Subject: Motorized support beam for web edge sensors

Hello,

We run slitting and coating lines for paper, clear film and cloth in our own plants, and we pay for every repair. Fitters still set the edge sensors by hand at each width change. We want a motorized support beam that carries two ultrasonic edge sensors and moves them to the web's edges. We will refit 240 lines a year.

The web runs vertically, always centred, and is 100 to 500 mm wide. It flutters by up to 20 mm to each side of its plane. For threading, both sensors must draw fully clear of the widest web. They should move at 50 mm/s and return to a stored width within 0.5 mm. Each side must carry a sensor head of 0.5 kg.

The unit hangs at mid-length on our flat bracket by three M6 screws: two 40 mm apart, and one midway between them, 21 mm lower. The web's plane is 164 mm in front of that bracket. There is room for 800 mm across the web, 400 mm in depth and 135 mm in height, plugs and cables aside. One fitter lifts it into place, so 8 kg is the limit. People also lean on such things: 200 N on a sensor head or on the front must do no lasting damage.

The supply is 24 V DC, 66 W at most. Our emergency stop must cut the motion but leave the controls awake. Twelve machine sensors, four analogue and eight switching, plug into the unit, and our CAN bus passes through it. Paper dust is everywhere and the lines are wiped down wet, so electronics and sensors need IP54.

A fitter with hand keys should change a sensor head or its moving cable within 15 minutes, without opening the control electronics.

We are aiming at about 2,500 euros each. How and where you make it is up to you.

Regards,
Plant engineering

## Design

**What the web and the fitters ask for**

The hand load governs: 0.5 kg of sensor is 5 N, a leaning fitter 200 N. The web stays centred, so both edges always move equally and oppositely. The axis is level, so nothing falls when power goes.

**Design decisions**

1. **One motor for both edges.** Two independent drives would need a second motor, bridge pair and encoder, for freedom that a centred web never uses. One endless belt does it: the near carriage grips the upper run, the far one the lower. The price aim decides this.

2. **A toothed belt, not a screw.** A screw with a left-hand and a right-hand half would cost more, and its greased thread would collect paper dust. HTD 3M belt, 9 mm wide, and 20-tooth pulleys are catalogue parts. They give 60 mm a turn, so 50 mm/s is 50 rpm and a full step of 1.8° is 0.3 mm.

3. **Forks that straddle the edge.** Ultrasound also sees clear film; cloth lets part of it through, so the edge signal on open weaves is to be tested. The gap is 60 mm, so a web fluttering by 20 mm still has 10 mm of air. The sound path lies 72 mm from the fork's heel and 22 mm from its tips. The paths move from 570 to 70 mm apart. The tips then open to 526 mm, which clears a 500 mm web by 13 mm a side. Length over the heels is 570 + 2 × 72 = 714 mm. One fork housing serves both edges, turned over.

4. **Controller behind the beam.** Hung underneath, its 64 mm would add to the beam's 98 mm and make 162 mm, over the 135 mm allowed. Behind the beam it reaches 138 mm from the bracket's plane, and the forks reach 220 mm the other way. The motor lies across the beam, inside the controller. The bracket's screws sit clear of it at mid-length.

5. **One aluminium extrusion as backbone.** The beam is 696 × 64 × 98 mm, in 6063-T6. A steel beam of the same section would weigh about 6.1 kg instead of 2.1 kg and break the mass limit. The section holds a cable duct on top, a hollow deck, the drive chamber below, and two T-slots 21 mm apart for the bracket's screws.

6. **One rail, sized by the leaning hand.** 200 N on a fork's outer face, 208 mm from the rail's seat, is 42 N m of roll (37 N m at its outer transducer). A long MGN15 block bears 73.5 N m. The rail is 616 mm long, stainless because the chamber is not sealed, and lies against a ledge. Its M3 screws are of class 12.9 and hold in steel nuts, in the groove behind its seat. An angled 6061 carriage takes each head out through a slot. Its 6 mm arm sees about 130 MPa beside its ramps (200 N × 172 mm / 266 mm³).

7. **Motor and shaft.** The 42 mm stepper gives 0.29 N m running, which is 30 N on the belt's 9.55 mm pitch radius. I estimate 10 N for seals, blocks and chains. Standing, 0.42 N m holds 44 N, so there is no brake. The 6 mm shaft runs in two 686 bearings. The belt's two runs at 30 N each load the nearer one with 60 × 46.5 / 34.4 = 81 N. A turned housing holds both bearings and pilots the controller on the beam.

8. **Tension and grip.** The idler turns on two more 686 bearings. Its tensioner slides 8 mm on the rail's seat, drawn by a jack screw and locked by the idler axle, whose nut is a round cap outside. Each belt clamp has eight tooth seats narrower than the teeth, and its plate squeezes the belt's back by 0.15 mm, so the grip has no play. Slots with 3 mm of travel centre the forks.

9. **Ends of travel.** A Hall switch gives the reference. Software limits are backed by rubber buffers at both outer ends and one between the carriages.

10. **Leads that a fitter can change.** Each fork plugs in by an M8 cordset, which runs through an energy chain in the duct and couples there to a fixed lead. The fork comes off with two M4 screws, and the whole head with two M5 screws from below once its snap-open chain is freed. The controller stays shut.

11. **Sealing where it matters.** Sealing the long carriage slot would cost force and money. The chamber is only shielded, by a front cover and a rubber lip that the arms lift as they pass. Controller and forks get real gaskets, with metal stops that set the squeeze: 1.9 to 1.5 mm at the body, 1.0 to 0.75 mm in the forks.

12. **Two supplies.** Logic and motor have separate terminals and fuses. The emergency stop opens the motor's supply alone. The main board limits that supply to 1.8 A, because 2 A would use up the 66 W. Fourteen sockets, thirteen M8 and one M12, serve twelve inputs and CAN in and out.

**Making it, 240 a year**

- Extruded and sawn: beam, front cover, controller body, carriages, slot lip. Screw ports are open grooves in the profile, so the dies need no thin cores.
- Laser-cut, then machined where needed: end plates, window, fork lids, base plate, panel, type plate, flat gaskets.
- Milled from 6061: fork housings, brackets, controller cover, hood, motor flange, tensioner. Casting tools would weigh on the price at 480 forks a year. Pocket corners carry a cutter's radius.
- Sawn from bar and machined: belt clamps and their plates.
- Turned: drive shaft, idler axle and spacer in stainless 303; bearing housing and idler cap in 6061.
- Moulded rubber: sealing frames and damping rings.
- Etched and soldered: main, connector, terminal and sensor boards.
- Bought: motor, encoder, coupling, pulleys, belt, bearings, rail and blocks, chains, cordsets, transducers, sockets, gland, grommets, screws.

**Assembly**

1. Glue lip and cable clips under the deck, slide in the slot nuts, screw on the rail and run on the blocks.
2. Build shaft, housing, flange, motor and main board on the base plate, and screw it to the beam from the drive chamber.
3. Fit the fixed leads and their grommets, then carriages and tensioner.
4. On the bench, lay the belt round both pulleys and close a clamp on each run. Set this group in.
5. Fit the end plates, tension the belt to 30 N a run, lock the axle, centre the carriages, close the front cover.
6. Build the forks, mount the heads, couple the cordsets in the duct.
7. Clamp seals, body and cover with four long screws, and close the hood.

**Check against the brief**

- Web 100 to 500 mm, clear for threading: met; 70 to 570 mm, 13 mm clear a side. With the tensioner at its inner end, it stops the far carriage 4 mm sooner, and 9 mm are left.
- Flutter of 20 mm: met; 10 mm left.
- 164 mm from bracket to web: met; the gap's middle is drawn 164 mm from the beam's back.
- 50 mm/s: to be tested; the belt gives 30 N against an estimated 10 N of friction.
- Return within 0.5 mm: to be tested. A full step moves both forks and changes the width by 0.6 mm, so rounding to full steps could take 0.3 mm of the 0.5 mm. Microsteps leave more of it for friction and play.
- Head of 0.5 kg: met; 5 N × 208 mm = 1.0 N m against the block's 73.5 N m.
- Envelope of 800 × 400 × 135 mm: met; 714 × 358 × 119 mm, at the outer stops and with the gland.
- 8 kg: the pieces add up to about 6.5 kg. Within the limit; to be weighed.
- 200 N on a head: to be tested. The block has a factor of 1.8 in roll, and less when the hand rests on the fork's heel, which adds 200 N × 77 mm = 15 N m of yaw. Against the 57.8 N m that the block bears in yaw, about 1.2 is left. The rail screws decide too: 42 N m over the rail's 7.5 mm half-width is 5.5 kN, shared by the two or three M3 screws near the block. Two carry 2.8 kN each. An M3 of A4-80 yields at about 3.0 kN, and a thread in the beam's 6063 would give way at about as much. Class 12.9 yields at 1080 N/mm² × 5.03 mm² = 5.4 kN, a factor of 1.9, and the steel nuts spare the beam's metal the thread.
- 200 N on the front: to be tested. The cover is held at its ends only, and its free edge will spring inward. By a rough sum it gives 6 mm or more at mid-length, while the near belt clamp can stand within 4 mm behind its rib. So it needs a stay on the beam's floor at mid-length, where no clamp passes, before the test.
- Three M6 screws on the bracket: they fit; strength to be tested. A lean on an end fork puts 200 × 357 / 40 = 1.8 kN across each upper nut and, taken about the lower one, pulls it outward with 200 × 220 / 21 / 2 = 1.0 kN. If the clamping slips, the slots' 0.2 mm of play lets that fork dip by nearly 2 mm. The clamping force that the 2.2 mm slot lips bear must be worked out before release; if it can't prevent slipping, we must ask you for a wider bracket.
- 24 V, 66 W: within it by the sum, but not yet shown; 0.74 A for logic and 1.8 A for the motor make 2.54 × 24 = 61 W, and about 62 W with the 5 V rail's full 0.5 A in use. The limiter's tolerance has to fit into the rest, under 4 W. With 2 A for the motor it would be 65.8 W and about 67 W. Whether the belt keeps its 30 N under the limit is to be tested. Heat in the closed controller is to be tested too.
- Emergency stop, twelve inputs, CAN: terminals and sockets are there; the boards' circuits are to be tested.
- IP54 for electronics and sensors: to be tested. Duct and drive chamber are outside it, for cost and easy running. The lead couplings and the Hall switch's face lie there and must be sealed themselves; the guide's life in damp dust is still open and needs an endurance run.
- Change within 15 minutes: to be tested. The chain bends the 3.2 mm lead at 18 mm, only 5.6 diameters, so the lead will wear. Its maker must confirm a life at that radius, or the chain needs a larger one and the beam a deeper duct.
- 2,500 euros: not costed. One motor, catalogue drive parts, extrusions and no casting tools serve it.

design.py (build123d, millimetres) builds the pieces and their assembly, and ends with product, the parts list, where each made piece names the folder of its shop programs. Its other words: bodies: what moves as one, the first standing still; joins: how the copies of a body hold; joints: a tree, each at 0 in the pose drawn; flexible: thin and springy; stops: copies that meet at the end of a range; couples: gears, screws, belts and cables; cables: drawn only; order: each copy with the way it comes from, and how far; show: about six seconds of the product at work; stands: false if it is held, hung or bolted down; mounted: what a wall, door or bench holds; bends: pressed aside as the other moves; in_place: wound, tied or threaded where it sits; yearly: how many are made in a year; spec: the ratings, loads, sizes and flows of such a product; drives: what moves each axis; tools: tool points with their payload. Part 1 of 3:

FILE: design.py
"""Motorized support beam: two ultrasonic edge forks, moved in mirror by one stepper and one toothed belt.

x runs across the beam toward the controller, y along it, z up. Sizes count from the beam's near lower edge on the controller side.
"""
import math

from build123d import *


# ---- Threads: ISO metric coarse, and the holes that go with them
PITCH = {2.5: 0.45, 3: 0.5, 4: 0.7, 5: 0.8, 6: 1.0}
CLEAR = {2.5: 2.9, 3: 3.4, 4: 4.5, 5: 5.5, 6: 6.6}
SINK = 2.24  # ISO 10642 head, times the thread
CHAMFER = 0.5  # on shaft ends, pilots and bearing seats

# ---- Beam: one extrusion, with a cable duct above a hollow deck and the drive chamber below
BEAM_L, BEAM_W, BEAM_H, WALL, ROOF = 696, 64, 98, 2.3, 2
MID = BEAM_L / 2
DUCT_BACK, DUCT_FLOOR, SILL_TOP = -15, 76, 80.5
DECK_Z, DECK_SKIN, BACK_WALL, FLOOR = 62, 1.6, 3, 1.6
SLOT_ZS, SLOT_MOUTH, SLOT_LIP, SLOT_W, SLOT_DEPTH = (65.5, 86.5), 8.2, 2.2, 15, 11  # T-slots for size 8 slot nuts
AXIS_Z = 33  # height of rail, drive shaft, idler and the small side groove
GROOVE_MOUTH, GROOVE_LIP, GROOVE_W, GROOVE_DEPTH, EARTH_NUT_T = 4.2, 1.8, 8, 6.3, 4
RAIL_SEAT, LEDGE_H, LEDGE_ROOT = -12, 1.5, 2  # the rail lies against a ledge
PORT_R, PORT_MOUTH, PORT_THREAD = 3.8, 60, 11
BEAM_PORTS = [(-58, 7, 45), (-6.5, 7, 135), (-58, 70.5, -20), (-17.5, 70.5, 200)]  # x, z, and the way each port opens
LIP_X, LIP_TIP_X, LIP_T, LIP_FOOT, LIP_PRESS = -52.5, -59, 1, 6, 0.2
DIE_R = 0.4
END_BREAK, CORNER_LEFT = 0.3, 3.5  # the sawn ends are chamfered, under the roof to this far from the duct's back
DECK_HOLE_X, DECK_HOLE_D, DECK_HOLE_Y = -22, 12, 283
DECK_HOLE_YS = (DECK_HOLE_Y, BEAM_L - DECK_HOLE_Y)
KEY_WAY_D = 7  # a key reaches the motor's screws through the back wall
TIP_ROOM_D, TIP_ROOM_DEPTH = 5, 1.6  # for the tips of the cover's screws
SLOT_NUT_L, SLOT_NUT_SPOTS = 24, [(MID - 20, SLOT_ZS[1]), (MID + 20, SLOT_ZS[1]), (MID, SLOT_ZS[0])]
EARTH_NUT_Y = 468  # midway between two rail nuts
RAIL_NUT_L, RAIL_NUT_W, RAIL_NUT_T = 10, 7, 4  # in the side groove, behind the rail's seat

# ---- Front cover and end plates
FRONT_X, FRONT_WALL, FRONT_Z0, FRONT_Z1, FRONT_PORT_R = -74, 1.3, 1.5, 52, 2.8
FRONT_EDGE_X, FRONT_FALL = -56.5, 0.8  # its top falls outward
FRONT_L, FRONT_RIB_X, FRONT_RIB_T, FRONT_RIB_H, FRONT_PIN_HOLE = BEAM_L - 0.8, -60, 2, 9, 3.2
FRONT_PORTS = [(-70, 12), (-70, 48.5)]
PLATE_T, PLATE_Z0, EAR_X, EAR_TOP, EAR_R = 4, 1, -77.5, 59.5, 8
PLATE_NOTCH_X, PLATE_NOTCH_Z, PLATE_NOTCH_R, PLATE_LINE_Z, PLATE_LINE_W, PLATE_LINE_DEPTH = -11.5, 56, 3.5, 63.5, 1, 0.4
WINDOW_AT, WINDOW_W, WINDOW_H, WINDOW_T, WINDOW_R, WINDOW_LAP, WINDOW_PLAY = (-36.5, 25.5), 41, 21, 2, 1.6, 3, 0.3

# ---- Guide: stainless MGN15 rail with MGN15H blocks. A block bears 73.5 N m of roll, and a hand on the fork gives up to 42
RAIL_L, RAIL_W, RAIL_H, RAIL_PITCH, RAIL_HOLES, RAIL_FLOOR = 616, 15, 10, 40, 16, 5.5
RAIL_YS = [(k - (RAIL_HOLES - 1) / 2) * RAIL_PITCH for k in range(RAIL_HOLES)]
BLOCK_L, BLOCK_BODY_L, BLOCK_W, BLOCK_H, BLOCK_GAP, BLOCK_HOLES, BLOCK_THREAD = 58.8, 43.4, 32, 16, 4, 25, 4
TRAVEL_OUT, TRAVEL_IN = -5, 245

# ---- Carriage and belt clamp
CARRIAGE_X, CARRIAGE_Y, CARRIAGE_L, CARRIAGE_T, CARRIAGE_FOOT = RAIL_SEAT - BLOCK_H, 73, 50, 7.5, -17
ARM_L, ARM_T, ARM_TOP = 72, 6, 26
ARM_HOLES = [(-60, y, ARM_TOP) for y in (-15, 15)]
RAMP_X, RAMP_L, RAMP_H = -26, 12, 4.5  # lifts the slot lip at each end of the arm
BLOCK_SPOTS = [(y, z) for y in (-BLOCK_HOLES / 2, BLOCK_HOLES / 2) for z in (-BLOCK_HOLES / 2, BLOCK_HOLES / 2)]
BLOCK_SCREW_SEAT = 4.5
BUFFER_D, BUFFER_H, MIDDLE_BUFFER_H, BUFFER_X, BUFFER_THREAD = 8, 4, 10, -CARRIAGE_T / 2, 7.5
MAGNET_D, MAGNET_H, MAGNET_Z = 5, 3, 19.5
CLAMP_L, CLAMP_W, CLAMP_H, CLAMP_T, CLAMP_STEP_Z, CLAMP_THREAD = 26, 22, 15, 14, 3.2, 8.2
CLAMP_HOLE_YS, CLAMP_SHIFT = (-7.5, 7.5), 3  # slots one tooth long, to centre the forks
CHANNEL_W, CLAMP_TEETH, TOOTH_SEAT_L, TOOTH_SEAT_W, TOOTH_SEAT_DEPTH, BELT_SQUEEZE = 11, 8, 10.8, 1.5, 1.3, 0.15
CLAMP_PLATE_L, CLAMP_PLATE_W, CLAMP_PLATE_T, CLAMP_PLATE_HOLES = 24, 20, 3, 15

# ---- Belt drive: HTD 3M, 9 wide, on 20 teeth
BELT_PITCH, TEETH, BELT_W, BELT_BACK, BELT_X = 3, 20, 9, 1.2, -46
PITCH_R = BELT_PITCH * TEETH / (2 * math.pi)
PULLEY_R = PITCH_R - 0.38
TOOTH_R, TOOTH_SUNK = 0.85, 0.3
PULLEY_W, FLANGE_D, FLANGE_T, HUB_D, HUB_L = 11, 23, 1, 14, 7
DRIVE_Y = 30
IDLER_Y = BEAM_L - DRIVE_Y
BEARING_ID, BEARING_OD, BEARING_W, INNER_RING_D = 6, 13, 5, 8.2  # 686
NOSE_D, NOSE_X, NOSE_LIP, NOSE_BORE, COLLAR_D, COLLAR_T = 18, -38.5, 1, 10, 26, 2
NECK_D, NECK_X = 14, CARRIAGE_X - 0.5  # the runner block passes close to the housing
CLIP_T, CLIP_GROOVE_W, CLIP_GROOVE_D = 1, 1.1, 13.6  # DIN 472 groove for a bore of 13
COLLAR_SEAT_D, HEAD_SEAT_D, SEALING_WASHER_T, END_PLAY, WAVE_WASHER_H = COLLAR_D + 0.4, 6, 0.5, 0.4, 1
RING_GROOVE_X, RING_GROOVE_W, RING_GROOVE_D = 0.7, 2.15, 15.6  # for an O-ring 15 x 1.5
SHAFT_X0, SHAFT_X1, SHOULDER_D, FLAT_DEPTH, FLAT_L = -59.5, 18, 8, 0.5, 9
MOTOR_W, MOTOR_CORNER, MOTOR_L, MOTOR_HOLES, MOTOR_PILOT, MOTOR_SHAFT_D, MOTOR_SHAFT_L, MOTOR_THREAD = 42, 5, 38, 31, 22, 5, 20, 4.5  # NEMA 17
MOTOR_X, MOTOR_FLOOR, MOTOR_SCREW_SEAT, KEY_WINDOW_W, SPIGOT_CHAMFER = 39, 2, 3.3, 12, 0.3
MOTOR_SPOTS = [(y, z) for y in (-MOTOR_HOLES / 2, MOTOR_HOLES / 2) for z in (-MOTOR_HOLES / 2, MOTOR_HOLES / 2)]
COUPLING_X, COUPLING_D, COUPLING_L, COUPLING_SCREWS = 9.5, 18, 25, (4.5, 20.5)
ENCODER_W, ENCODER_T, ENCODER_SCREW_SEAT, ENCODER_HOLE_ZS = 30, 9.5, 6, (-9.5, 9.5)
ROTOR_STUB, MAGNET_HUB_X, MAGNET_HUB_D, MAGNET_HUB_L, ENCODER_GAP = 3, 0.5, 8, 6, 1  # from the motor's back
TENSIONER_Y0, TENSIONER_STEP_Y, TENSIONER_Y1, TENSIONER_H, TENSIONER_T, JACK_X, JACK_THREAD = -9, -5, 23, 14, 26.5, -25, 14
IDLER_SPACER_T, AXLE_HEAD_D, AXLE_HEAD_H, AXLE_L, AXLE_THREAD_L, AXLE_HEX, AXLE_HEX_DEPTH = 2, 8, 7, 49, 10, 4, 3
CAP_HUB_D, CAP_HUB_L, CAP_THREAD, TENSION_TRAVEL = 10, 10, 8.5, 8
CAP_D, CAP_T, CAP_BEVEL = 52, 5, 1

# ---- Sensor bracket and fork; the fork's sizes count from the middle of its gap
FORK_X, FORK_Z, FORK_W, FORK_H, FORK_GAP, HEEL_Y, TIP_Y = -164, 77, 112, 42, 60, -4, 90
HEEL_R, TIP_R, RECESS, RECESS_Y, RECESS_R, RECESS_BEVEL, BEVEL_TIP = 3, 8, 2, 50, 5, 2, 0.5
RECESS_X, MOUTH_CHAMFER, MOUTH_BEVEL = FORK_GAP / 2 + RECESS, 2, 1
SPINE_Y0, SPINE_Y1, SPINE_H = -3, 16, 36
SOUND_Y, RING_D, TRANSDUCER_D = 68, 35, 13
FORK_WALL, FORK_FLOOR, POCKET_Y, NOOK_Y, NOOK_H, POCKET_R = 2.5, 35, 14, 5.5, 23, 3.5
RING_FLANGE_D, RING_FLANGE_T, TRANSDUCER_L, WIRE_BORE_Y, WIRE_BORE_D = 36.6, 1, 9, 9.5, 8
SPINE_BORES, SPINE_BORE_D = [(WIRE_BORE_Y, -8), (WIRE_BORE_Y, 8)], 6
LID_T, LID_EDGE_R = 3, 1
FORK_RIM = FORK_W / 2 - LID_T
FORK_GASKET_T, FORK_GASKET_GAP, FORK_GASKET_SEAT, FORK_GASKET_W, FORK_GASKET_PLAY = 1, 0.75, 1.5, 2, 0.25
LID_THREAD, TAB_THREAD, BOARD_THREAD, FLANGE_PLUG_D = 8, 8.5, 5.2, 12
LID_SPOTS = [(10, -15.5), (10, 15.5), (84.5, -15), (84.5, 15)]
TAB_SPOTS, DOWEL_Y, DOWEL_D, DOWEL_L, DOWEL_SUNK, DOWEL_SEAT_D = [(2, -11), (2, 11)], 0.5, 3, 16, 6, 2.98
PLUG_Y, PLUG_ROOM_D = 19, 22
INLET_Y, INLET_D, INLET_L, ELBOW_H, ELBOW_L = 46, 8, 10, 18, 20  # the lead's M8 plug and angled socket, inside the bracket
SENSOR_BOARD_X, SENSOR_BOARD_Y, SENSOR_BOARD_L, SENSOR_BOARD_W = 41, 40, 50, 35
SENSOR_BOARD_SPOTS, BOARD_BOSS_R, BOARD_T, BOARD_R = [(20, 14), (44, -14)], 3.5, 1.6, 3
SENSOR_HEADERS = {"lead": (22, -11), "service": (59, -11), "sender": (29, 12), "receiver": (61, 10)}
BRACKET_X, BRACKET_W, BRACKET_Y0, BRACKET_Y1, TAB_T, TAB_R, TAB_FILLET = FORK_X + FORK_W / 2, 43, 35, 101, 10, 3, 6
BRACKET_WALL, BRACKET_POCKET_YS, BRACKET_POCKET_DEPTH, BRACKET_POCKET_R, BRACKET_RIB_W = 2.5, (38, 87), 39, 5.5, 10
LEAD_WAY_Y, LEAD_WAY_DEPTH, TONGUE_T, TONGUE_Y, BRACKET_THREAD = 79, 40, 4, 66, 9

# ---- Energy chains, lying on their sides. Each loop points to its own end of the beam and stays 8 inside it
CHAIN_Z, CHAIN_H, CHAIN_W, CHAIN_R, CHAIN_LINKS, CHAIN_PITCH = 88, 12, 10, 18, 13, 17
ANCHOR_L, ANCHOR_FLOOR, ANCHOR_HOLE_YS, ANCHOR_Y = 20, 2.5, (-5, 5), 186

# ---- Fork leads: an M8 cordset through each chain, coupled in the duct to a fixed lead under the deck
LEAD_D, LEAD_YS, LEAD_Z, LEAD_HOLE, GROMMET_SQUEEZE = 3.2, (82, 97), 49.5, 10, 0.11
CORD_D, CORD_L, CORD_THREAD, CORD_JOINT_Y, HOLDER_Y, HOLDER_L, HOLDER_WALL = 10, 32, 7, 237, 254, 12, 2
LANE_XS, LANE_Z, CLIP_YS = (DECK_HOLE_X, -17.5), 58, (135, 200, 262, 340)

# ---- Controller; the sizes of its pieces count from the middle of its section
BOX_Y, BOX_L, BOX_H, BOX_R = 111, 216, 64, 3
BOX_WALL, BOX_END_WALL, BOX_PORT_R, BOX_PAD_D = 2, 2.4, 4.8, 6.4
BOX_PORTS = [(y, z) for y in (-102, 102) for z in (-23.5, 23.5)]  # the cover's screws lie in open grooves
FLUTES, FLUTE_PITCH, FLUTE_W, FLUTE_DEPTH = 5, 3.2, 1, 0.4
TYPE_PLATE_X, TYPE_PLATE_L, TYPE_PLATE_H, TYPE_PLATE_T = 29.5, 33, 13, 0.8
BASE_T, SEAL_T, SEAL_GAP, BAND_W, BAND_T, BODY_L = 6, 1.9, 1.5, 9, 1, 79
BODY_X = BASE_T + SEAL_GAP
COVER_X = BODY_X + BODY_L + SEAL_GAP
BASE_SPOTS = [(y, z) for y in (DRIVE_Y, 190) for z in (15, 51)]  # near the plate's ends, so that the beam backs it against the seal
SWITCH_Y, SWITCH_Z, SWITCH_D, SWITCH_PITCH = CARRIAGE_Y + TRAVEL_OUT, AXIS_Z + MAGNET_Z, 5, 0.5
BASE_DRIVE, BASE_MOTOR = [(DRIVE_Y, AXIS_Z)], [(DRIVE_Y + y, AXIS_Z + z) for y, z in MOTOR_SPOTS]
BASE_SWITCH, BASE_LEADS = [(SWITCH_Y, SWITCH_Z)], [(y, LEAD_Z) for y in LEAD_YS]
BASE_POCKET_SPANS, BASE_POCKET_DEPTH, BASE_POCKET_R = [(-55, -7, -27, 8), (5, 73, -27, 27), (-55, 94, -12, 8)], 4, 5.5
MAIN_BOARD_Y, MAIN_BOARD_L, MAIN_BOARD_W, SPACER_L = 156, 100, 52, 10
MAIN_BOARD_SPOTS = [(y, z) for y in (-46, 46) for z in (-22, 22)]
MAIN_HEADERS = {"switch": (-3, 21), "motor": (-32, -21), "encoder": (-16.5, -21), "supply": (32, -21)}
MAIN_FORKS_AT, MAIN_LINK_AT = ((-19, 21), (-34, 21)), (22, 21)
COVER_T, COVER_FLANGE, COVER_FRONT, WAIST_L, COVER_EDGE_R, KEY_HOLE_D, KEY_SINK_D = 27, 11, 4, 194, 1.5, 7.5, 8.8
COVER_ROOM, COVER_ROOM_Y = (108, 59), -39
WAIST_H, WAIST_R, WAIST_RIB = 58, 2, 1.5
WAIST_SPANS = [(-BOX_H / 2 - 3, -WAIST_H / 2 - WAIST_RIB), (-WAIST_H / 2, WAIST_H / 2), (WAIST_H / 2 + WAIST_RIB, BOX_H / 2 + 3)]
COVER_EARTH_AT, COVER_EARTH_DEPTH = (17, 8), 5
EARTH_BOSS_X, EARTH_BOSS_Y, EARTH_BOSS_W = 12.5, -87, 8
PANEL_Y, PANEL_Z, PANEL_L, PANEL_H, PANEL_T, PANEL_R, PANEL_PLAY = -41, -1, 104, 58, 1, 1.6, 0.3
SOCKET_PITCH, SOCKET_Y0, SOCKET_ROWS, SOCKET_BODY_L = 18, -86, (15, -9, -24), 11
SMALL_SOCKETS = [(SOCKET_Y0 + k * SOCKET_PITCH, z) for z in SOCKET_ROWS for k in range(5) if z != SOCKET_ROWS[0] or 0 < k < 4]
LARGE_SOCKET = (SOCKET_Y0 + 4 * SOCKET_PITCH, SOCKET_ROWS[0])
SMALL_SOCKET_HOLE, LARGE_SOCKET_HOLE, SOCKET_NUT_T = 8.2, 12.2, 2
LAMP_SPOTS, LAMP_D, LIGHT_GUIDE_L = [(-85, 5.5), (-76, 5.5)], 3, 13
LINK_BOARD_Y, LINK_BOARD_Z, LINK_BOARD_L, LINK_BOARD_W, LINK_AT = -41, -2, 102, 53, (3, 5)
HOOD_Y, HOOD_Z, HOOD_L, HOOD_H, HOOD_T, HOOD_R, HOOD_EDGE_R = 56.5, -1.5, 75, 57, 23, 4, 1.5
HOOD_SPOTS = [(y, z) for y in (-31, 31) for z in (-22, 22)]
HOOD_SINK_D, HOOD_SINK, HOOD_THREAD = 8, 5, 8
HOOD_WALL, HOOD_ROOF, HOOD_BOSS_R, HOOD_GASKET_T, HOOD_GASKET_GAP, HOOD_LAND = 4.5, 2.5, 5.5, 1, 0.8, 1.5
TERMINAL_FLOOR, TERMINAL_SEAT, TERMINAL_BOARD_L, TERMINAL_BOARD_W = 3, 9, 63, 26
TERMINAL_BOARD_SPOTS, TERMINAL_AT, TERMINAL_HEADER_AT = [(-27.5, 0), (27.5, 0)], (-8, -4), (14, -4)
SUPPLY_HOLE_AT, SUPPLY_HOLE = (0, 15.5), 14  # passes the supply cable's plug
SUPPLY_D = 4.2  # the supply cable, 4 x 0.34 mm2 in PUR
GLAND_X, GLAND_Y, GLAND_D, GLAND_PITCH, GLAND_THREAD, GLAND_L = 18.5, 42, 12, 1.5, 10, 22
LIFT = GLAND_L + BOX_H / 2 - AXIS_Z

# ---- Ways that a face or a screw's head can look
UP, DOWN = Rot(0, 0, 0), Rot(180, 0, 0)
RIGHT, LEFT = Rot(0, 90, 0), Rot(0, -90, 0)
NEAR, FAR = Rot(90, 0, 0), Rot(-90, 0, 0)
BELOW, ABOVE = (Align.CENTER, Align.CENTER, Align.MAX), (Align.CENTER, Align.CENTER, Align.MIN)


# ================================================================ features
def on_x(x, spots, dy=0, dz=0):
    """Spots (y, z) on the face at x."""
    return [(x, y + dy, z + dz) for y, z in spots]


def on_y(y, spots):
    """Spots (x, z) on the face at y."""
    return [(spot[0], y, spot[1]) for spot in spots]


def core(size):
    return size - PITCH[size]


def hole(spots, face, d, depth):
    with Locations(*[Pos(*spot) * face for spot in spots]):
        Cylinder(d / 2, depth, align=BELOW, mode=Mode.SUBTRACT)


def tapped(spots, face, size, depth):
    """A blind thread, drilled three pitches deeper."""
    hole(spots, face, size, depth)
    hole(spots, face, core(size), depth + 3 * PITCH[size])


def sunk(spots, face, d, rim_d, depth):
    """A hole with a 90 degree countersink."""
    hole(spots, face, d, depth)
    with Locations(*[Pos(*spot) * face for spot in spots]):
        Cone(d / 2, rim_d / 2, (rim_d - d) / 2, align=BELOW, mode=Mode.SUBTRACT)


def led_in(spots, face, d, depth):
    sunk(spots, face, d, d + 2 * CHAMFER, depth)


def countersunk(spots, face, size, depth):
    sunk(spots, face, CLEAR[size], SINK * size, depth)


def bevel_run(face, middle, length, top, depth, rotation=0):
    """What a pointed 90 degree cutter takes along a straight run, its tip that far below the top."""
    sections = []
    for z, radius in ((top - depth + 0.1, 0.1), (top + 0.5, depth + 0.5)):
        with BuildSketch(face.offset(z)) as section:
            with Locations(middle):
                SlotCenterToCenter(length, 2 * radius, rotation=rotation)
        sections.append(section.sketch)
    loft(sections, ruled=True, mode=Mode.SUBTRACT)


def span(u0, u1, v0, v1, radius=0, mode=Mode.ADD):
    """A rectangle between its four sides."""
    with Locations(((u0 + u1) / 2, (v0 + v1) / 2)):
        if radius:
            RectangleRounded(abs(u1 - u0), abs(v1 - v0), radius, mode=mode)
        else:
            Rectangle(abs(u1 - u0), abs(v1 - v0), mode=mode)


def discs(spots, d, mode=Mode.ADD):
    with Locations(*spots):
        Circle(d / 2, mode=mode)


def open_port(u, v, way, size, reach):
    """An extruded screw port at the tap's core size, open toward one side."""
    discs([(u, v)], core(size), Mode.SUBTRACT)
    turns = [math.radians(way + side * PORT_MOUTH / 2) for side in (-1, 1)]
    Polygon((u, v), *[(u + reach * math.cos(t), v + reach * math.sin(t)) for t in turns], align=None, mode=Mode.SUBTRACT)


def corners(sketch):
    """The sketch's sharp vertices."""
    found = []
    for wire in sketch.wires():
        edges = wire.order_edges()
        for first, second in zip(edges, edges[1:] + edges[:1]):
            if (first % 1).get_angle(second % 0) > 10:
                found.append(first @ 1)
    return [v for v in sketch.vertices() if any((Vector(v) - spot).length < 1e-4 for spot in found)]


def near_spots(sketch, spots):
    return [sketch.vertices().sort_by_distance((u, v, 0))[0] for u, v in spots]


def turned(points, plane=Plane.XY):
    """A half section, points (along the axis, radius), to revolve about X."""
    with BuildSketch(plane) as half:
        Polygon(*points, align=None)
    return half.sketch


# ================================================================ beam
def beam_section():
    deck_top, rail_z = DUCT_FLOOR - DECK_SKIN, AXIS_Z - RAIL_W / 2
    column_x, column_z = -SLOT_DEPTH - WALL, SLOT_ZS[0] - SLOT_W / 2 - WALL
    with BuildSketch() as section:
        span(-WALL, 0, 0, BEAM_H)
        span(-BACK_WALL, 0, 0, column_z)
        span(-BEAM_W, 0, 0, FLOOR)
        span(-BEAM_W, 0, BEAM_H - ROOF, BEAM_H)
        span(DUCT_BACK, 0, deck_top, BEAM_H)
        span(column_x, 0, column_z, DUCT_FLOOR)
        span(-BEAM_W, 0, DECK_Z, DUCT_FLOOR)
        span(-BEAM_W, -BEAM_W + WALL, DECK_Z, SILL_TOP)
        span(-BEAM_W + WALL, column_x, DECK_Z + DECK_SKIN, deck_top, mode=Mode.SUBTRACT)
        span(RAIL_SEAT, 0, rail_z, rail_z + RAIL_W)
        span(RAIL_SEAT - LEDGE_H, RAIL_SEAT + LEDGE_ROOT, rail_z - WALL, rail_z)
        span(LIP_X + LIP_FOOT, LIP_X + LIP_FOOT + DECK_SKIN, DECK_Z - LIP_T, DECK_Z)  # a rib that the slot lip is laid against
        # screw ports for the end plates, each tied to the walls beside it
        (x0, z0, _), (x1, z1, _), (x2, z2, _), (x3, z3, _) = BEAM_PORTS
        discs([port[:2] for port in BEAM_PORTS], 2 * PORT_R)
        span(x0 - PORT_R, x0 + PORT_R, 0, z0)
        span(-BEAM_W, x0, 0, WALL)
        Polygon((x1 - PORT_R, 0), (0, 0), (0, z1 + PORT_R), (x1, z1 + PORT_R), (x1 - PORT_R, z1), align=None)
        Polygon((-BEAM_W, z2 - PORT_R), (x2, z2 - PORT_R), (x2, z2), (x2 + PORT_R, z2), (x2 + PORT_R, DUCT_FLOOR), (-BEAM_W, DUCT_FLOOR), align=None)
        Polygon((x3, z3 - PORT_R), (0, z3 - PORT_R), (0, DUCT_FLOOR), (x3 - PORT_R, DUCT_FLOOR), (x3 - PORT_R, z3), align=None)
        for x, z, way in BEAM_PORTS:
            open_port(x, z, way, 4, PORT_R + 1)
        for z in SLOT_ZS:
            span(-SLOT_LIP, 0, z - SLOT_MOUTH / 2, z + SLOT_MOUTH / 2, mode=Mode.SUBTRACT)
            span(-SLOT_DEPTH, -SLOT_LIP, z - SLOT_W / 2, z + SLOT_W / 2, mode=Mode.SUBTRACT)
        span(-GROOVE_LIP, 0, AXIS_Z - GROOVE_MOUTH / 2, AXIS_Z + GROOVE_MOUTH / 2, mode=Mode.SUBTRACT)
        span(-GROOVE_DEPTH, -GROOVE_LIP, AXIS_Z - GROOVE_W / 2, AXIS_Z + GROOVE_W / 2, mode=Mode.SUBTRACT)
        fillet(corners(section.sketch_local), DIE_R)
    return section.sketch


DUCT_SPOTS = [(-SLOT_DEPTH, y, CHAIN_Z) for near in (*[ANCHOR_Y + dy for dy in ANCHOR_HOLE_YS], HOLDER_Y) for y in (near, BEAM_L - near)]
RAIL_SPOTS = [(-GROOVE_DEPTH, MID + y, AXIS_Z) for y in RAIL_YS]

# The edges that are broken at each end, from (x, z) to (x, z): all round outside, the duct's mouth, and the flanks of the T-slots
BOTTOM_EDGE, ROOF_EDGE = [((-BEAM_W, z), (0, z)) for z in (0, BEAM_H)]
SLOT_SIDE_EDGE, SENSOR_SIDE_EDGE = [((x, 0), (x, BEAM_H)) for x in (0, -BEAM_W)]
CEILING_EDGE = ((-BEAM_W, BEAM_H - ROOF), (DUCT_BACK - CORNER_LEFT, BEAM_H - ROOF))
SILL_EDGE = ((-BEAM_W, SILL_TOP), (WALL - BEAM_W, SILL_TOP))
DUCT_BACK_EDGE = ((DUCT_BACK, DUCT_FLOOR + DIE_R), (DUCT_BACK, BEAM_H - ROOF - DIE_R))
SILL_INNER_EDGE = ((WALL - BEAM_W, DUCT_FLOOR + DIE_R), (WALL - BEAM_W, SILL_TOP))
SLOT_FLANKS = [(SLOT_MOUTH, -SLOT_LIP, 0), (SLOT_W, DIE_R - SLOT_DEPTH, -SLOT_LIP - DIE_R)]  # width, from x, to x
SLOT_EDGES = [((x0, z + side * w / 2), (x1, z + side * w / 2)) for z in SLOT_ZS for w, x0, x1 in SLOT_FLANKS for side in (-1, 1)]
UPPER_SLOT_EDGES = [((x, SLOT_ZS[1] - SLOT_W / 2 + DIE_R), (x, SLOT_ZS[1] + SLOT_W / 2 - DIE_R)) for x in (-SLOT_DEPTH, -SLOT_LIP)]  # the end plates stand before the lower slot's back
BROKEN_EDGES = [BOTTOM_EDGE, ROOF_EDGE, SLOT_SIDE_EDGE, SENSOR_SIDE_EDGE, CEILING_EDGE, DUCT_BACK_EDGE, SILL_EDGE, SILL_INNER_EDGE, *SLOT_EDGES, *UPPER_SLOT_EDGES]


def make_beam():
    with BuildPart() as beam:
        extrude(Plane.XZ * beam_section(), amount=-BEAM_L)
        hole([(0, DRIVE_Y, AXIS_Z)], RIGHT, NOSE_D, LEDGE_H - RAIL_SEAT)
        with BuildSketch(Plane.YZ):
            with Locations((IDLER_Y, AXIS_Z)):
                SlotCenterToCenter(TENSION_TRAVEL, CAP_HUB_D + 0.2)
        extrude(amount=RAIL_SEAT, mode=Mode.SUBTRACT)
        hole(on_x(0, BASE_SPOTS), RIGHT, CLEAR[4], BACK_WALL)
        hole(on_x(0, BASE_MOTOR), RIGHT, KEY_WAY_D, BACK_WALL)
        hole(on_x(0, BASE_SWITCH), RIGHT, SWITCH_D + 1, BACK_WALL)
        hole(on_x(0, BASE_LEADS), RIGHT, LEAD_HOLE, BACK_WALL)
        hole(on_x(0, BOX_PORTS, BOX_Y, AXIS_Z), RIGHT, TIP_ROOM_D, TIP_ROOM_DEPTH)
        hole(DUCT_SPOTS, RIGHT, 3, -DUCT_BACK - SLOT_DEPTH)
        hole(RAIL_SPOTS, RIGHT, CLEAR[3], -RAIL_SEAT - GROOVE_DEPTH)
        hole([(DECK_HOLE_X, y, 0) for y in DECK_HOLE_YS], DOWN, DECK_HOLE_D, DUCT_FLOOR)
        hole(on_y(0, BEAM_PORTS), NEAR, 4, PORT_THREAD)
        hole(on_y(BEAM_L, BEAM_PORTS), FAR, 4, PORT_THREAD)
        for (x0, z0), (x1, z1) in BROKEN_EDGES:
            run = Vector(x1 - x0, 0, z1 - z0)
            with BuildSketch(Plane((x0, 0, z0), (0, 1, 0), run)):
                with Locations((0, 0), (BEAM_L, 0)):
                    RegularPolygon(END_BREAK, 4)
            extrude(amount=run.length, mode=Mode.SUBTRACT)
    return beam.part


def front_top(x):
    return FRONT_Z1 - FRONT_FALL * (FRONT_EDGE_X - x) / (FRONT_EDGE_X - FRONT_X)


def front_cover_section():
    eave = front_top(FRONT_X)
    with BuildSketch() as section:
        span(FRONT_X, FRONT_X + FRONT_WALL, FRONT_Z0, eave)
        span(FRONT_X, -BEAM_W - 0.3, FRONT_Z0, FRONT_Z0 + FRONT_WALL)
        Polygon((FRONT_X, eave - FRONT_WALL), (FRONT_EDGE_X, FRONT_Z1 - FRONT_WALL), (FRONT_EDGE_X, FRONT_Z1), (FRONT_X, eave), align=None)
        span(FRONT_RIB_X - FRONT_RIB_T, FRONT_RIB_X, FRONT_Z1 - FRONT_RIB_H, eave)
        discs(FRONT_PORTS, 2 * FRONT_PORT_R)
        (x0, z0), (x1, z1) = FRONT_PORTS
        span(FRONT_X, x0, z0 - FRONT_PORT_R, z0 + FRONT_PORT_R)
        Polygon((FRONT_X, z1 - FRONT_PORT_R), (x1, z1 - FRONT_PORT_R), (x1 + FRONT_PORT_R, z1), (x1 + FRONT_PORT_R, eave), (FRONT_X, eave), align=None)
        for (x, z), way in zip(FRONT_PORTS, (0, -45)):
            open_port(x, z, way, 3, FRONT_PORT_R + 1)
        fillet(corners(section.sketch_local), DIE_R)
    return section.sketch


def make_front_cover():
    """Closes the drive chamber. Screwed to the near plate, it floats on two pins in the far one; a rib stiffens its free edge"""
    with BuildPart() as cover:
        extrude(Plane.XZ * front_cover_section(), amount=-FRONT_L)
        hole(on_y(0, FRONT_PORTS), NEAR, 3, PORT_THREAD)
        hole(on_y(FRONT_L, FRONT_PORTS), FAR, FRONT_PIN_HOLE, PORT_THREAD)
    return cover.part


def slot_lip_section():
    root, tip = Vector(LIP_T / 2, -LIP_T / 2), Vector(LIP_TIP_X - LIP_X, front_top(LIP_TIP_X) + LIP_T / 2 - LIP_PRESS - DECK_Z)
    with BuildSketch() as section:
        span(root.X, LIP_FOOT - DIE_R, -LIP_T, 0)
        SlotCenterPoint((root + tip) / 2, tip, LIP_T)
    return section.sketch


def make_slot_lip():
    """Shuts the carriage slot: it hangs from the deck, lies on the front cover, and rides over each arm"""
    with BuildPart() as lip:
        extrude(Plane.XZ * slot_lip_section(), amount=-BEAM_L)
    return lip.part


def end_plate_outline():
    with BuildSketch() as outline:
        Polygon((0, PLATE_Z0), (0, PLATE_NOTCH_Z), (PLATE_NOTCH_X, PLATE_NOTCH_Z), (PLATE_NOTCH_X, DUCT_FLOOR), (-BEAM_W, DUCT_FLOOR),
                (-BEAM_W, EAR_TOP), (EAR_X, EAR_TOP), (EAR_X, PLATE_Z0), align=None)
        fillet(near_spots(outline, [(EAR_X, EAR_TOP), (EAR_X, PLATE_Z0)]), EAR_R)
        fillet(near_spots(outline, [(PLATE_NOTCH_X, PLATE_NOTCH_Z), (-BEAM_W, EAR_TOP)]), PLATE_NOTCH_R)
        fillet(corners(outline.sketch_local), 2)
        discs([(0, AXIS_Z)], 2 * PLATE_NOTCH_R, Mode.SUBTRACT)
    return outline.sketch


def window_opening():
    with BuildSketch() as opening:
        with Locations(WINDOW_AT):
            RectangleRounded(WINDOW_W - 2 * WINDOW_LAP, WINDOW_H - 2 * WINDOW_LAP, 2)
    return opening.sketch


def make_near_end_plate():
    with BuildPart() as plate:
        extrude(Plane.XZ * end_plate_outline(), amount=PLATE_T)
        with BuildSketch(Plane.XZ.offset(PLATE_T)):
            with Locations(WINDOW_AT):
                RectangleRounded(WINDOW_W + 2 * WINDOW_PLAY, WINDOW_H + 2 * WINDOW_PLAY, WINDOW_R)
        extrude(amount=-WINDOW_T, mode=Mode.SUBTRACT)
        extrude(Plane.XZ * window_opening(), amount=PLATE_T, mode=Mode.SUBTRACT)
        with BuildSketch(Plane.XZ.offset(PLATE_T)):
            span(EAR_X, 0, PLATE_LINE_Z - PLATE_LINE_W / 2, PLATE_LINE_Z + PLATE_LINE_W / 2)
        extrude(amount=-PLATE_LINE_DEPTH, mode=Mode.SUBTRACT)
        countersunk(on_y(-PLATE_T, BEAM_PORTS), NEAR, 4, PLATE_T)
        countersunk(on_y(-PLATE_T, FRONT_PORTS), NEAR, 3, PLATE_T)
    return plate.part


def make_far_end_plate():
    """Takes the belt's jack screw and the front cover's pins"""
    with BuildPart() as plate:
        extrude(Plane.XZ * end_plate_outline(), amount=-PLATE_T)
        countersunk(on_y(PLATE_T, BEAM_PORTS), FAR, 4, PLATE_T)
        hole(on_y(PLATE_T, FRONT_PORTS), FAR, 3, PLATE_T)
        countersunk([(JACK_X, PLATE_T, AXIS_Z)], FAR, 4, PLATE_T)
    return plate.part


def make_window():
    with BuildPart() as window:
        with BuildSketch():
            RectangleRounded(WINDOW_W, WINDOW_H, WINDOW_R)
        extrude(amount=WINDOW_T)
    return window.part


# ================================================================ carriage and belt drive
def carriage_section():
    with BuildSketch() as section:
        span(-CARRIAGE_T, 0, CARRIAGE_FOOT, ARM_TOP)
        span(-ARM_L, 0, ARM_TOP - ARM_T, ARM_TOP)
        fillet(near_spots(section, [(-CARRIAGE_T, ARM_TOP - ARM_T)]), 3)
        fillet(corners(section.sketch_local), 0.5)
    return section.sketch


def make_carriage():
    """From the runner block out through the slot, and under the bracket"""
    with BuildPart() as carriage:
        extrude(Plane.XZ * carriage_section(), amount=CARRIAGE_L / 2, both=True)
        hole(on_x(-CARRIAGE_T, BLOCK_SPOTS), LEFT, CLEAR[3], CARRIAGE_T)
        hole(on_x(-CARRIAGE_T, BLOCK_SPOTS), LEFT, HEAD_SEAT_D, CARRIAGE_T - BLOCK_SCREW_SEAT)
        hole([(0, y, 0) for y in CLAMP_HOLE_YS], RIGHT, 3, CARRIAGE_T)
        hole([(0, 0, MAGNET_Z)], RIGHT, MAGNET_D + 0.1, MAGNET_H)
        hole(ARM_HOLES, UP, CLEAR[5], ARM_T)
        for side in (-1, 1):
            bevel_run(Plane.XY, (RAMP_X, side * (CARRIAGE_L / 2 + BEVEL_TIP)), RAMP_L, ARM_TOP, RAMP_H + BEVEL_TIP)
        tapped([(BUFFER_X, -CARRIAGE_L / 2, 0)], NEAR, 3, BUFFER_THREAD)
        tapped([(BUFFER_X, CARRIAGE_L / 2, 0)], FAR, 3, BUFFER_THREAD)
    return carriage.part


TOOTH_YS = [(k - (CLAMP_TEETH - 1) / 2) * BELT_PITCH for k in range(CLAMP_TEETH)]
CHANNEL_X, CLAMP_TOP = BELT_X - CARRIAGE_X + CARRIAGE_T, PULLEY_R + BELT_BACK - BELT_SQUEEZE
CLAMP_PLATE_XS = (-CLAMP_PLATE_HOLES / 2, CLAMP_PLATE_HOLES / 2)
CLAMP_PLATE_SPOTS = [(CHANNEL_X + x, 0, CLAMP_TOP) for x in CLAMP_PLATE_XS]


def clamp_slots():
    with BuildSketch() as slots:
        with Locations(*[(y, 0) for y in CLAMP_HOLE_YS]):
            SlotCenterToCenter(CLAMP_SHIFT, CLEAR[3])
    return slots.sketch


def make_belt_clamp():
    """Its tooth seats are narrower than the teeth and its channel shallower than the belt's back, so the plate wedges the belt without play"""
    with BuildPart() as clamp:
        with BuildSketch(Plane.XZ):
            span(-CLAMP_W, 0, CLAMP_TOP - CLAMP_H, CLAMP_TOP)
            span(-CLAMP_W, -CLAMP_T, CLAMP_TOP - CLAMP_H, CLAMP_STEP_Z, mode=Mode.SUBTRACT)
            span(CHANNEL_X - CHANNEL_W / 2, CHANNEL_X + CHANNEL_W / 2, PULLEY_R, CLAMP_TOP, mode=Mode.SUBTRACT)
        extrude(amount=CLAMP_L / 2, both=True)
        with BuildPart(mode=Mode.SUBTRACT) as seats:
            with BuildSketch(Plane.XY.offset(PULLEY_R)):
                with Locations(*[(CHANNEL_X, y) for y in TOOTH_YS]):
                    SlotOverall(TOOTH_SEAT_L, TOOTH_SEAT_W)
            extrude(amount=-TOOTH_SEAT_DEPTH)
            fillet(seats.edges().group_by(Axis.Z)[0], TOOTH_SEAT_W / 2 - 0.01)
        extrude(Plane.YZ * clamp_slots(), amount=-CLAMP_T, mode=Mode.SUBTRACT)
        tapped(CLAMP_PLATE_SPOTS, UP, 3, CLAMP_THREAD)
    return clamp.part


def make_clamp_plate():
    """Presses the belt into the clamp"""
    with BuildPart() as plate:
        Box(CLAMP_PLATE_W, CLAMP_PLATE_L, CLAMP_PLATE_T, align=ABOVE)
        hole([(x, 0, CLAMP_PLATE_T) for x in CLAMP_PLATE_XS], UP, CLEAR[3], CLAMP_PLATE_T)
    return plate.part


BEARING_XS = (NOSE_X + NOSE_LIP + CLIP_GROOVE_W, BASE_T - COLLAR_T - WAVE_WASHER_H - BEARING_W)
SHOULDER_XS = (BEARING_XS[0] + BEARING_W, BEARING_XS[1])
NOSE_FIT_D, SEAT_D, JOURNAL_D, AXLE_D, AXLE_HOLE = NOSE_D - 0.04, BEARING_OD + 0.01, BEARING_ID + 0.005, BEARING_ID - 0.02, BEARING_ID + 0.1


def make_bearing_housing():
    """A sliding seat (H7) at each end for a sealed 686: a circlip locates the pulley's bearing, the motor's floats. It pilots the controller in the beam"""
    nose, neck, seat, bore, c = NOSE_FIT_D / 2, NECK_D / 2, SEAT_D / 2, NOSE_BORE / 2, CHAMFER
    x0, x1, clip_x, floating_x = RING_GROOVE_X, RING_GROOVE_X + RING_GROOVE_W, NOSE_X + NOSE_LIP, SHOULDER_XS[1] - END_PLAY
    with BuildPart() as housing:
        revolve(turned([(NOSE_X, seat + SPIGOT_CHAMFER), (NOSE_X, nose - c), (NOSE_X + c, nose), (NECK_X, nose), (NECK_X, neck), (RAIL_SEAT, neck), (RAIL_SEAT, nose - c), (RAIL_SEAT + c, nose),
                        (x0, nose), (x0, RING_GROOVE_D / 2), (x1, RING_GROOVE_D / 2), (x1, nose), (BASE_T - COLLAR_T, nose), (BASE_T - COLLAR_T, COLLAR_D / 2),
                        (BASE_T, COLLAR_D / 2), (BASE_T, seat + c), (BASE_T - c, seat), (floating_x, seat), (floating_x, bore), (SHOULDER_XS[0], bore), (SHOULDER_XS[0], seat),
                        (BEARING_XS[0], seat), (BEARING_XS[0], CLIP_GROOVE_D / 2), (clip_x, CLIP_GROOVE_D / 2), (clip_x, seat), (NOSE_X + SPIGOT_CHAMFER, seat)]), Axis.X)
    return housing.part


def make_drive_shaft():
    """A tight journal (k5) for each 686 beside the shoulder; the ends are a slip fit, with a flat for the set screw"""
    r, journal, (left, right), c = AXLE_D / 2, JOURNAL_D / 2, SHOULDER_XS, CHAMFER
    with BuildPart() as shaft:
        revolve(turned([(SHAFT_X0, 0), (SHAFT_X0, r - c), (SHAFT_X0 + c, r), (left - BEARING_W - c, r), (left - BEARING_W, journal), (left, journal), (left, SHOULDER_D / 2),
                        (right, SHOULDER_D / 2), (right, journal), (right + BEARING_W, journal), (right + BEARING_W + c, r), (SHAFT_X1 - c, r), (SHAFT_X1, r - c), (SHAFT_X1, 0)]), Axis.X)
        with BuildSketch(Plane.XY.offset(BEARING_ID / 2 - FLAT_DEPTH)):
            span(SHAFT_X0, SHAFT_X0 + FLAT_L, -r, r)
            span(SHAFT_X1 - FLAT_L, SHAFT_X1, -r, r)
        extrude(amount=FLAT_DEPTH, mode=Mode.SUBTRACT)
    return shaft.part


def motor_outline():
    with BuildSketch() as outline:
        Rectangle(MOTOR_W, MOTOR_W)
        chamfer(outline.vertices(), MOTOR_CORNER)
    return outline.sketch


def make_motor_flange():
    """Pilots the NEMA 17 motor on four posts, between which a key reaches the coupling; its spigot backs the floating bearing's wave washer"""
    with BuildPart() as flange:
        extrude(Plane.YZ.offset(BASE_T) * motor_outline(), amount=MOTOR_X - BASE_T)
        with BuildSketch(Plane.YZ.offset(BASE_T)):
            Circle((BEARING_OD - 0.06) / 2)
        extrude(amount=-COLLAR_T)
        chamfer(flange.faces().sort_by(Axis.X)[0].edges(), SPIGOT_CHAMFER)
        led_in([(MOTOR_X, 0, 0)], RIGHT, MOTOR_PILOT, MOTOR_X - BASE_T - MOTOR_FLOOR)
        with BuildSketch(Plane.YZ.offset(MOTOR_X)):
            Rectangle(KEY_WINDOW_W, MOTOR_W)
            Rectangle(MOTOR_W, KEY_WINDOW_W)
        extrude(amount=BASE_T + MOTOR_FLOOR - MOTOR_X, mode=Mode.SUBTRACT)
        hole([(MOTOR_X, 0, 0)], RIGHT, NOSE_BORE, MOTOR_X)
        hole(on_x(MOTOR_X, MOTOR_SPOTS), RIGHT, CLEAR[3], MOTOR_X)
    return flange.part


IDLER_FACE = BELT_X + IDLER_SPACER_T / 2 + BEARING_W


def make_tensioner():
    """Carries the idler, slides on the rail's seat, and is drawn back by the jack screw; a step clears the runner block"""
    with BuildPart() as block:
        with BuildSketch(Plane.YZ.offset(RAIL_SEAT)):
            span(TENSIONER_Y0, TENSIONER_Y1, -TENSIONER_H / 2, TENSIONER_H / 2, 1.5)
        extrude(amount=-TENSIONER_T)
        with BuildSketch(Plane.YZ.offset(RAIL_SEAT)):
            Circle(SHOULDER_D / 2)
        extrude(amount=IDLER_FACE - RAIL_SEAT)
        with BuildSketch(Plane.YZ.offset(RAIL_SEAT)):
            span(TENSIONER_Y0, TENSIONER_STEP_Y, -TENSIONER_H / 2, TENSIONER_H / 2)
        extrude(amount=NECK_X - RAIL_SEAT, mode=Mode.SUBTRACT)
        led_in([(RAIL_SEAT, 0, 0)], RIGHT, AXLE_HOLE, RAIL_SEAT - IDLER_FACE)
        tapped([(JACK_X, TENSIONER_Y1, 0)], FAR, 4, JACK_THREAD)
    return block.part


def make_idler_cap():
    """Covers the tensioning slot; its hub is the idler axle's nut."""
    hub, rim = CAP_HUB_D / 2, CAP_D / 2
    with BuildPart() as cap:
        revolve(turned([(-CAP_HUB_L, 0), (-CAP_HUB_L, hub - CHAMFER), (CHAMFER - CAP_HUB_L, hub), (0, hub), (0, rim), (CAP_T - CAP_BEVEL, rim), (CAP_T, rim - CAP_BEVEL), (CAP_T, 0)]), Axis.X)
        tapped([(-CAP_HUB_L, 0, 0)], LEFT, 6, CAP_THREAD)
    return cap.part


def make_idler_axle():
    """Journal for two 686 bearings, M6 at the tip, and a socket for a 4 mm key"""
    r, head, c = AXLE_D / 2, AXLE_HEAD_D / 2, CHAMFER
    with BuildPart() as axle:
        revolve(turned([(-AXLE_HEAD_H, 0), (-AXLE_HEAD_H, head - c), (c - AXLE_HEAD_H, head), (0, head), (0, r), (AXLE_L - c, r), (AXLE_L, r - c), (AXLE_L, 0)]), Axis.X)
        with BuildSketch(Plane.YZ.offset(-AXLE_HEAD_H)):
            RegularPolygon(AXLE_HEX / 2, 6, major_radius=False)
        extrude(amount=AXLE_HEX_DEPTH, mode=Mode.SUBTRACT)
        hole([(-AXLE_HEAD_H, 0, 0)], LEFT, AXLE_HEX, AXLE_HEX_DEPTH + 1)
    return axle.part


def make_idler_spacer():
    """Between the idler bearings' inner rings"""
    with BuildPart() as spacer:
        Cylinder(SHOULDER_D / 2, IDLER_SPACER_T, align=ABOVE)
        Hole(AXLE_HOLE / 2)
    return spacer.part


# ================================================================ bracket and fork
ARM_SEAT = AXIS_Z + ARM_TOP - FORK_Z
BRACKET_SPOTS = [(CARRIAGE_X + x - BRACKET_X, CARRIAGE_Y + y, ARM_SEAT) for x, y, _ in ARM_HOLES]
TONGUE_SPOTS = [(BRACKET_W + TONGUE_T, TONGUE_Y + y, CHAIN_Z - FORK_Z) for y in ANCHOR_HOLE_YS]


def bracket_pocket():
    """Beside the fork: room for the lead's angled socket and its slack, less a rib over each of the arm's screws."""
    with BuildSketch() as pocket:
        span(*BRACKET_POCKET_YS, ARM_SEAT + BRACKET_WALL, FORK_H / 2 - BRACKET_WALL)
        for _, y, _ in BRACKET_SPOTS:
            span(y - BRACKET_RIB_W / 2, y + BRACKET_RIB_W / 2, ARM_SEAT, ARM_SEAT + BRACKET_THREAD, mode=Mode.SUBTRACT)
        offset(amount=-BRACKET_POCKET_R, kind=Kind.ARC)
        offset(amount=BRACKET_POCKET_R, kind=Kind.ARC)
    return pocket.sketch


def lead_way():
    """From the duct's side into the pocket, wide enough for the lead's plug."""
    with BuildSketch() as way:
        span(LEAD_WAY_Y, BRACKET_Y1 - BRACKET_WALL, ARM_SEAT + BRACKET_THREAD, FORK_H / 2 - BRACKET_WALL, BRACKET_POCKET_R)
    return way.sketch


def make_near_bracket():
    with BuildPart() as bracket:
        with BuildSketch() as plan:
            span(0, BRACKET_W, BRACKET_Y0, BRACKET_Y1)
            span(0, TAB_T, HEEL_Y, BRACKET_Y1)
            fillet(near_spots(plan, [(TAB_T, BRACKET_Y0)]), TAB_FILLET)
        extrude(amount=FORK_H / 2, both=True)
        fillet(bracket.edges().filter_by(Axis.X).group_by(Axis.Y)[0], TAB_R)
        with BuildSketch(Plane.YZ.offset(BRACKET_W)):
            with Locations((TONGUE_Y, CHAIN_Z - FORK_Z)):
                RectangleRounded(ANCHOR_L, CHAIN_H, 1.5)
        extrude(amount=TONGUE_T)
        with BuildSketch(Plane.XY.offset(ARM_SEAT)):
            span(0, BRACKET_W, CARRIAGE_Y - CARRIAGE_L / 2, BRACKET_Y1)
        extrude(amount=-FORK_H, mode=Mode.SUBTRACT)
        extrude(Plane.YZ * bracket_pocket(), amount=BRACKET_POCKET_DEPTH, mode=Mode.SUBTRACT)
        extrude(Plane.YZ.offset(BRACKET_W) * lead_way(), amount=-LEAD_WAY_DEPTH, mode=Mode.SUBTRACT)
        hole([(0, PLUG_Y, 0)], LEFT, PLUG_ROOM_D, TAB_T + TAB_FILLET)
        led_in([(0, DOWEL_Y, 0)], LEFT, DOWEL_D + 0.1, TAB_T)
        countersunk(on_x(TAB_T, TAB_SPOTS), RIGHT, 4, TAB_T)
        hole(TONGUE_SPOTS, RIGHT, 3, BRACKET_W + TONGUE_T - BRACKET_POCKET_DEPTH)
        tapped(BRACKET_SPOTS, DOWN, 5, BRACKET_THREAD)
    return bracket.part


def make_far_bracket():
    with BuildPart() as bracket:
        add(mirror(make_near_bracket(), Plane.XZ, mode=Mode.PRIVATE))
    return bracket.part


def arm_outline():
    with BuildSketch() as outline:
        span(HEEL_Y, TIP_Y, -FORK_H / 2, FORK_H / 2)
        fillet(outline.vertices().group_by(Axis.X)[-1], TIP_R)
        fillet(outline.vertices().group_by(Axis.X)[0], HEEL_R)
    return outline.sketch


def arm_room(bosses=(), grow=0):
    """The hollow of a fork's arm, less the bosses that carry its board."""
    half = FORK_H / 2 - FORK_WALL
    with BuildSketch() as room:
        span(POCKET_Y, SOUND_Y, -half, half)
        discs([(SOUND_Y, 0)], 2 * half)
        span(NOOK_Y, SOUND_Y, -NOOK_H / 2, NOOK_H / 2)
        for y, z in bosses:
            discs([(y, z)], 2 * BOARD_BOSS_R, Mode.SUBTRACT)
            span(y - BOARD_BOSS_R, y + BOARD_BOSS_R, z, math.copysign(FORK_H, z), mode=Mode.SUBTRACT)
        offset(amount=-POCKET_R, kind=Kind.ARC)
        offset(amount=POCKET_R + grow, kind=Kind.ARC)
    return room.sketch

def fork_gap():
    with BuildSketch() as gap:
        span(-FORK_GAP / 2, FORK_GAP / 2, RECESS_Y - RECESS_R, TIP_Y)
        span(-RECESS_X, RECESS_X, SPINE_Y1, RECESS_Y, RECESS_R)
        with Locations((0, TIP_Y)):
            Trapezoid(FORK_GAP + 2 * MOUTH_CHAMFER, MOUTH_CHAMFER, 45, rotation=180, align=(Align.CENTER, Align.MIN))
    return gap.sketch


ARM_BEVELS = [(RECESS_X, (HEEL_Y - 5, RECESS_Y - RECESS_R), RECESS_BEVEL), (FORK_GAP / 2, (RECESS_Y - RECESS_R, TIP_Y), MOUTH_BEVEL)]  # on the arms' inner edges


def make_fork_housing():
    """Two hollow arms on a spine. Turned over, the same piece serves the far edge."""
    with BuildPart() as fork:
        extrude(Plane.YZ * arm_outline(), amount=FORK_RIM, both=True)
        with BuildSketch():
            add(fork_gap())
            span(-RECESS_X, RECESS_X, HEEL_Y, SPINE_Y0)
        extrude(amount=FORK_H / 2, both=True, mode=Mode.SUBTRACT)
        for face in (Plane.XY, Plane.XY.rotated((0, 180, 0))):
            with BuildSketch(face.offset(SPINE_H / 2)):
                span(-RECESS_X, RECESS_X, HEEL_Y, RECESS_Y - RECESS_R)
            extrude(amount=FORK_H, mode=Mode.SUBTRACT)
            for side in (-1, 1):
                for x, (y0, y1), size in ARM_BEVELS:
                    bevel_run(face, (side * (x - BEVEL_TIP), (y0 + y1) / 2), y1 - y0, FORK_H / 2, size + BEVEL_TIP, rotation=90)
        extrude(Plane.YZ.offset(-FORK_FLOOR) * arm_room(), amount=-FORK_RIM, mode=Mode.SUBTRACT)
        extrude(Plane.YZ.offset(SENSOR_BOARD_X) * arm_room(), amount=FORK_RIM, mode=Mode.SUBTRACT)
        extrude(Plane.YZ.offset(FORK_FLOOR) * arm_room(SENSOR_BOARD_SPOTS), amount=SENSOR_BOARD_X - FORK_FLOOR, mode=Mode.SUBTRACT)
        for side in (-1, 1):
            extrude(Plane.YZ.offset(side * FORK_RIM) * arm_room(grow=FORK_GASKET_SEAT), amount=-side * FORK_GASKET_GAP, mode=Mode.SUBTRACT)
        hole([(FORK_RIM, SOUND_Y, 0)], RIGHT, RING_D, 2 * FORK_RIM)
        hole([(FORK_RIM, WIRE_BORE_Y, 0)], RIGHT, WIRE_BORE_D, 2 * FORK_RIM)
        hole(on_x(FORK_RIM, SPINE_BORES), RIGHT, SPINE_BORE_D, 2 * FORK_RIM)
        tapped(on_x(FORK_RIM, LID_SPOTS), RIGHT, 3, LID_THREAD)
        tapped(on_x(-FORK_RIM, LID_SPOTS), LEFT, 3, LID_THREAD)
        tapped(on_x(FORK_RIM, TAB_SPOTS), RIGHT, 4, TAB_THREAD)
        tapped(on_x(SENSOR_BOARD_X, SENSOR_BOARD_SPOTS), RIGHT, 2.5, BOARD_THREAD)
        led_in([(FORK_RIM, DOWEL_Y, 0)], RIGHT, DOWEL_SEAT_D, DOWEL_SUNK)
    return fork.part


def make_outer_lid():
    with BuildPart() as lid:
        extrude(Plane.YZ * arm_outline(), amount=-LID_T)
        fillet(lid.faces().sort_by(Axis.X)[0].edges(), LID_EDGE_R)
        countersunk(on_x(-LID_T, LID_SPOTS), LEFT, 3, LID_T)
    return lid.part


def make_inner_lid():
    """Carries two flange plugs: M12 x 1 for service, and M8 x 1 for the lead."""
    with BuildPart() as lid:
        extrude(Plane.YZ * arm_outline(), amount=LID_T)
        fillet(lid.faces().sort_by(Axis.X)[-1].edges(), LID_EDGE_R)
        countersunk(on_x(LID_T, LID_SPOTS), RIGHT, 3, LID_T)
        hole(on_x(LID_T, TAB_SPOTS), RIGHT, CLEAR[4], LID_T)
        hole([(LID_T, DOWEL_Y, 0)], RIGHT, CLEAR[3], LID_T)
        hole([(LID_T, PLUG_Y, 0)], RIGHT, FLANGE_PLUG_D, LID_T)
        hole([(LID_T, INLET_Y, 0)], RIGHT, INLET_D, LID_T)
    return lid.part


def make_fork_gasket():
    """In a recess under each lid, inside all screws; the lid itself bears on metal"""
    outside = FORK_GASKET_SEAT - FORK_GASKET_PLAY
    with BuildPart() as gasket:
        with BuildSketch():
            add(arm_room(grow=outside))
            add(arm_room(grow=outside - FORK_GASKET_W), mode=Mode.SUBTRACT)
        extrude(amount=FORK_GASKET_T)
    return gasket.part


RING_T = FORK_FLOOR - FORK_GAP / 2


def make_damping_ring():
    """Beds a transducer, and keeps its sound out of the housing."""
    with BuildPart() as ring:
        Cylinder(RING_D / 2 - 0.05, RING_T, align=BELOW)
        Cylinder(RING_FLANGE_D / 2, RING_FLANGE_T, align=ABOVE)
        Hole(TRANSDUCER_D / 2 + 0.05)
    return ring.part


def board(length, width, spots, hole_d):
    with BuildPart() as bare:
        with BuildSketch():
            RectangleRounded(length, width, BOARD_R)
            if spots:
                discs(spots, hole_d, Mode.SUBTRACT)
        extrude(amount=BOARD_T)
    return bare.part


SENSOR_BOARD_HOLES = [(y - SENSOR_BOARD_Y, z) for y, z in SENSOR_BOARD_SPOTS]


def make_sensor_board():
    return board(SENSOR_BOARD_L, SENSOR_BOARD_W, SENSOR_BOARD_HOLES, 2.7)


# ================================================================ controller
def box_outline(grow=0):
    with BuildSketch() as outline:
        RectangleRounded(BOX_L + 2 * grow, BOX_H + 2 * grow, BOX_R + grow)
    return outline.sketch


def box_room():
    """The body's hollow: its walls step in round the four screw grooves."""
    inner_y, inner_z = BOX_L / 2 - BOX_END_WALL, BOX_H / 2 - BOX_WALL
    with BuildSketch() as room:
        Rectangle(2 * inner_y, 2 * inner_z)
        for y, z in BOX_PORTS:
            wall_y = math.copysign(inner_y, y)
            discs([(y, z)], 2 * BOX_PORT_R, Mode.SUBTRACT)
            span(y, wall_y, z - BOX_PORT_R, z + BOX_PORT_R, mode=Mode.SUBTRACT)
        fillet([v for v in corners(room.sketch_local) if abs(abs(v.X) - inner_y) < 1e-3], 0.8)
    return room.sketch


def screw_grooves(width):
    """From each of the cover's screws out through the end wall."""
    with BuildSketch() as grooves:
        discs(BOX_PORTS, width)
        for y, z in BOX_PORTS:
            span(y, math.copysign(BOX_L / 2, y), z - width / 2, z + width / 2)
    return grooves.sketch


def box_section():
    with BuildSketch() as section:
        add(box_outline())
        add(box_room(), mode=Mode.SUBTRACT)
        add(screw_grooves(CLEAR[4]), mode=Mode.SUBTRACT)
        with GridLocations(BOX_L, FLUTE_PITCH, 2, FLUTES):
            Rectangle(2 * FLUTE_DEPTH, FLUTE_W, mode=Mode.SUBTRACT)
    return section.sketch


def make_controller_body():
    """Clamped between base plate and cover, so it comes off with the cover's four screws. A pad round each groove sets the seals' squeeze."""
    with BuildPart() as body:
        extrude(Plane.YZ.offset(-SEAL_GAP) * box_section(), amount=BODY_L + 2 * SEAL_GAP)
        with BuildSketch(Plane.YZ.offset(-SEAL_GAP), Plane.YZ.offset(BODY_L)):
            add(box_outline(1))
            add(screw_grooves(BOX_PAD_D), mode=Mode.SUBTRACT)
        extrude(amount=SEAL_GAP, mode=Mode.SUBTRACT)
    return body.part
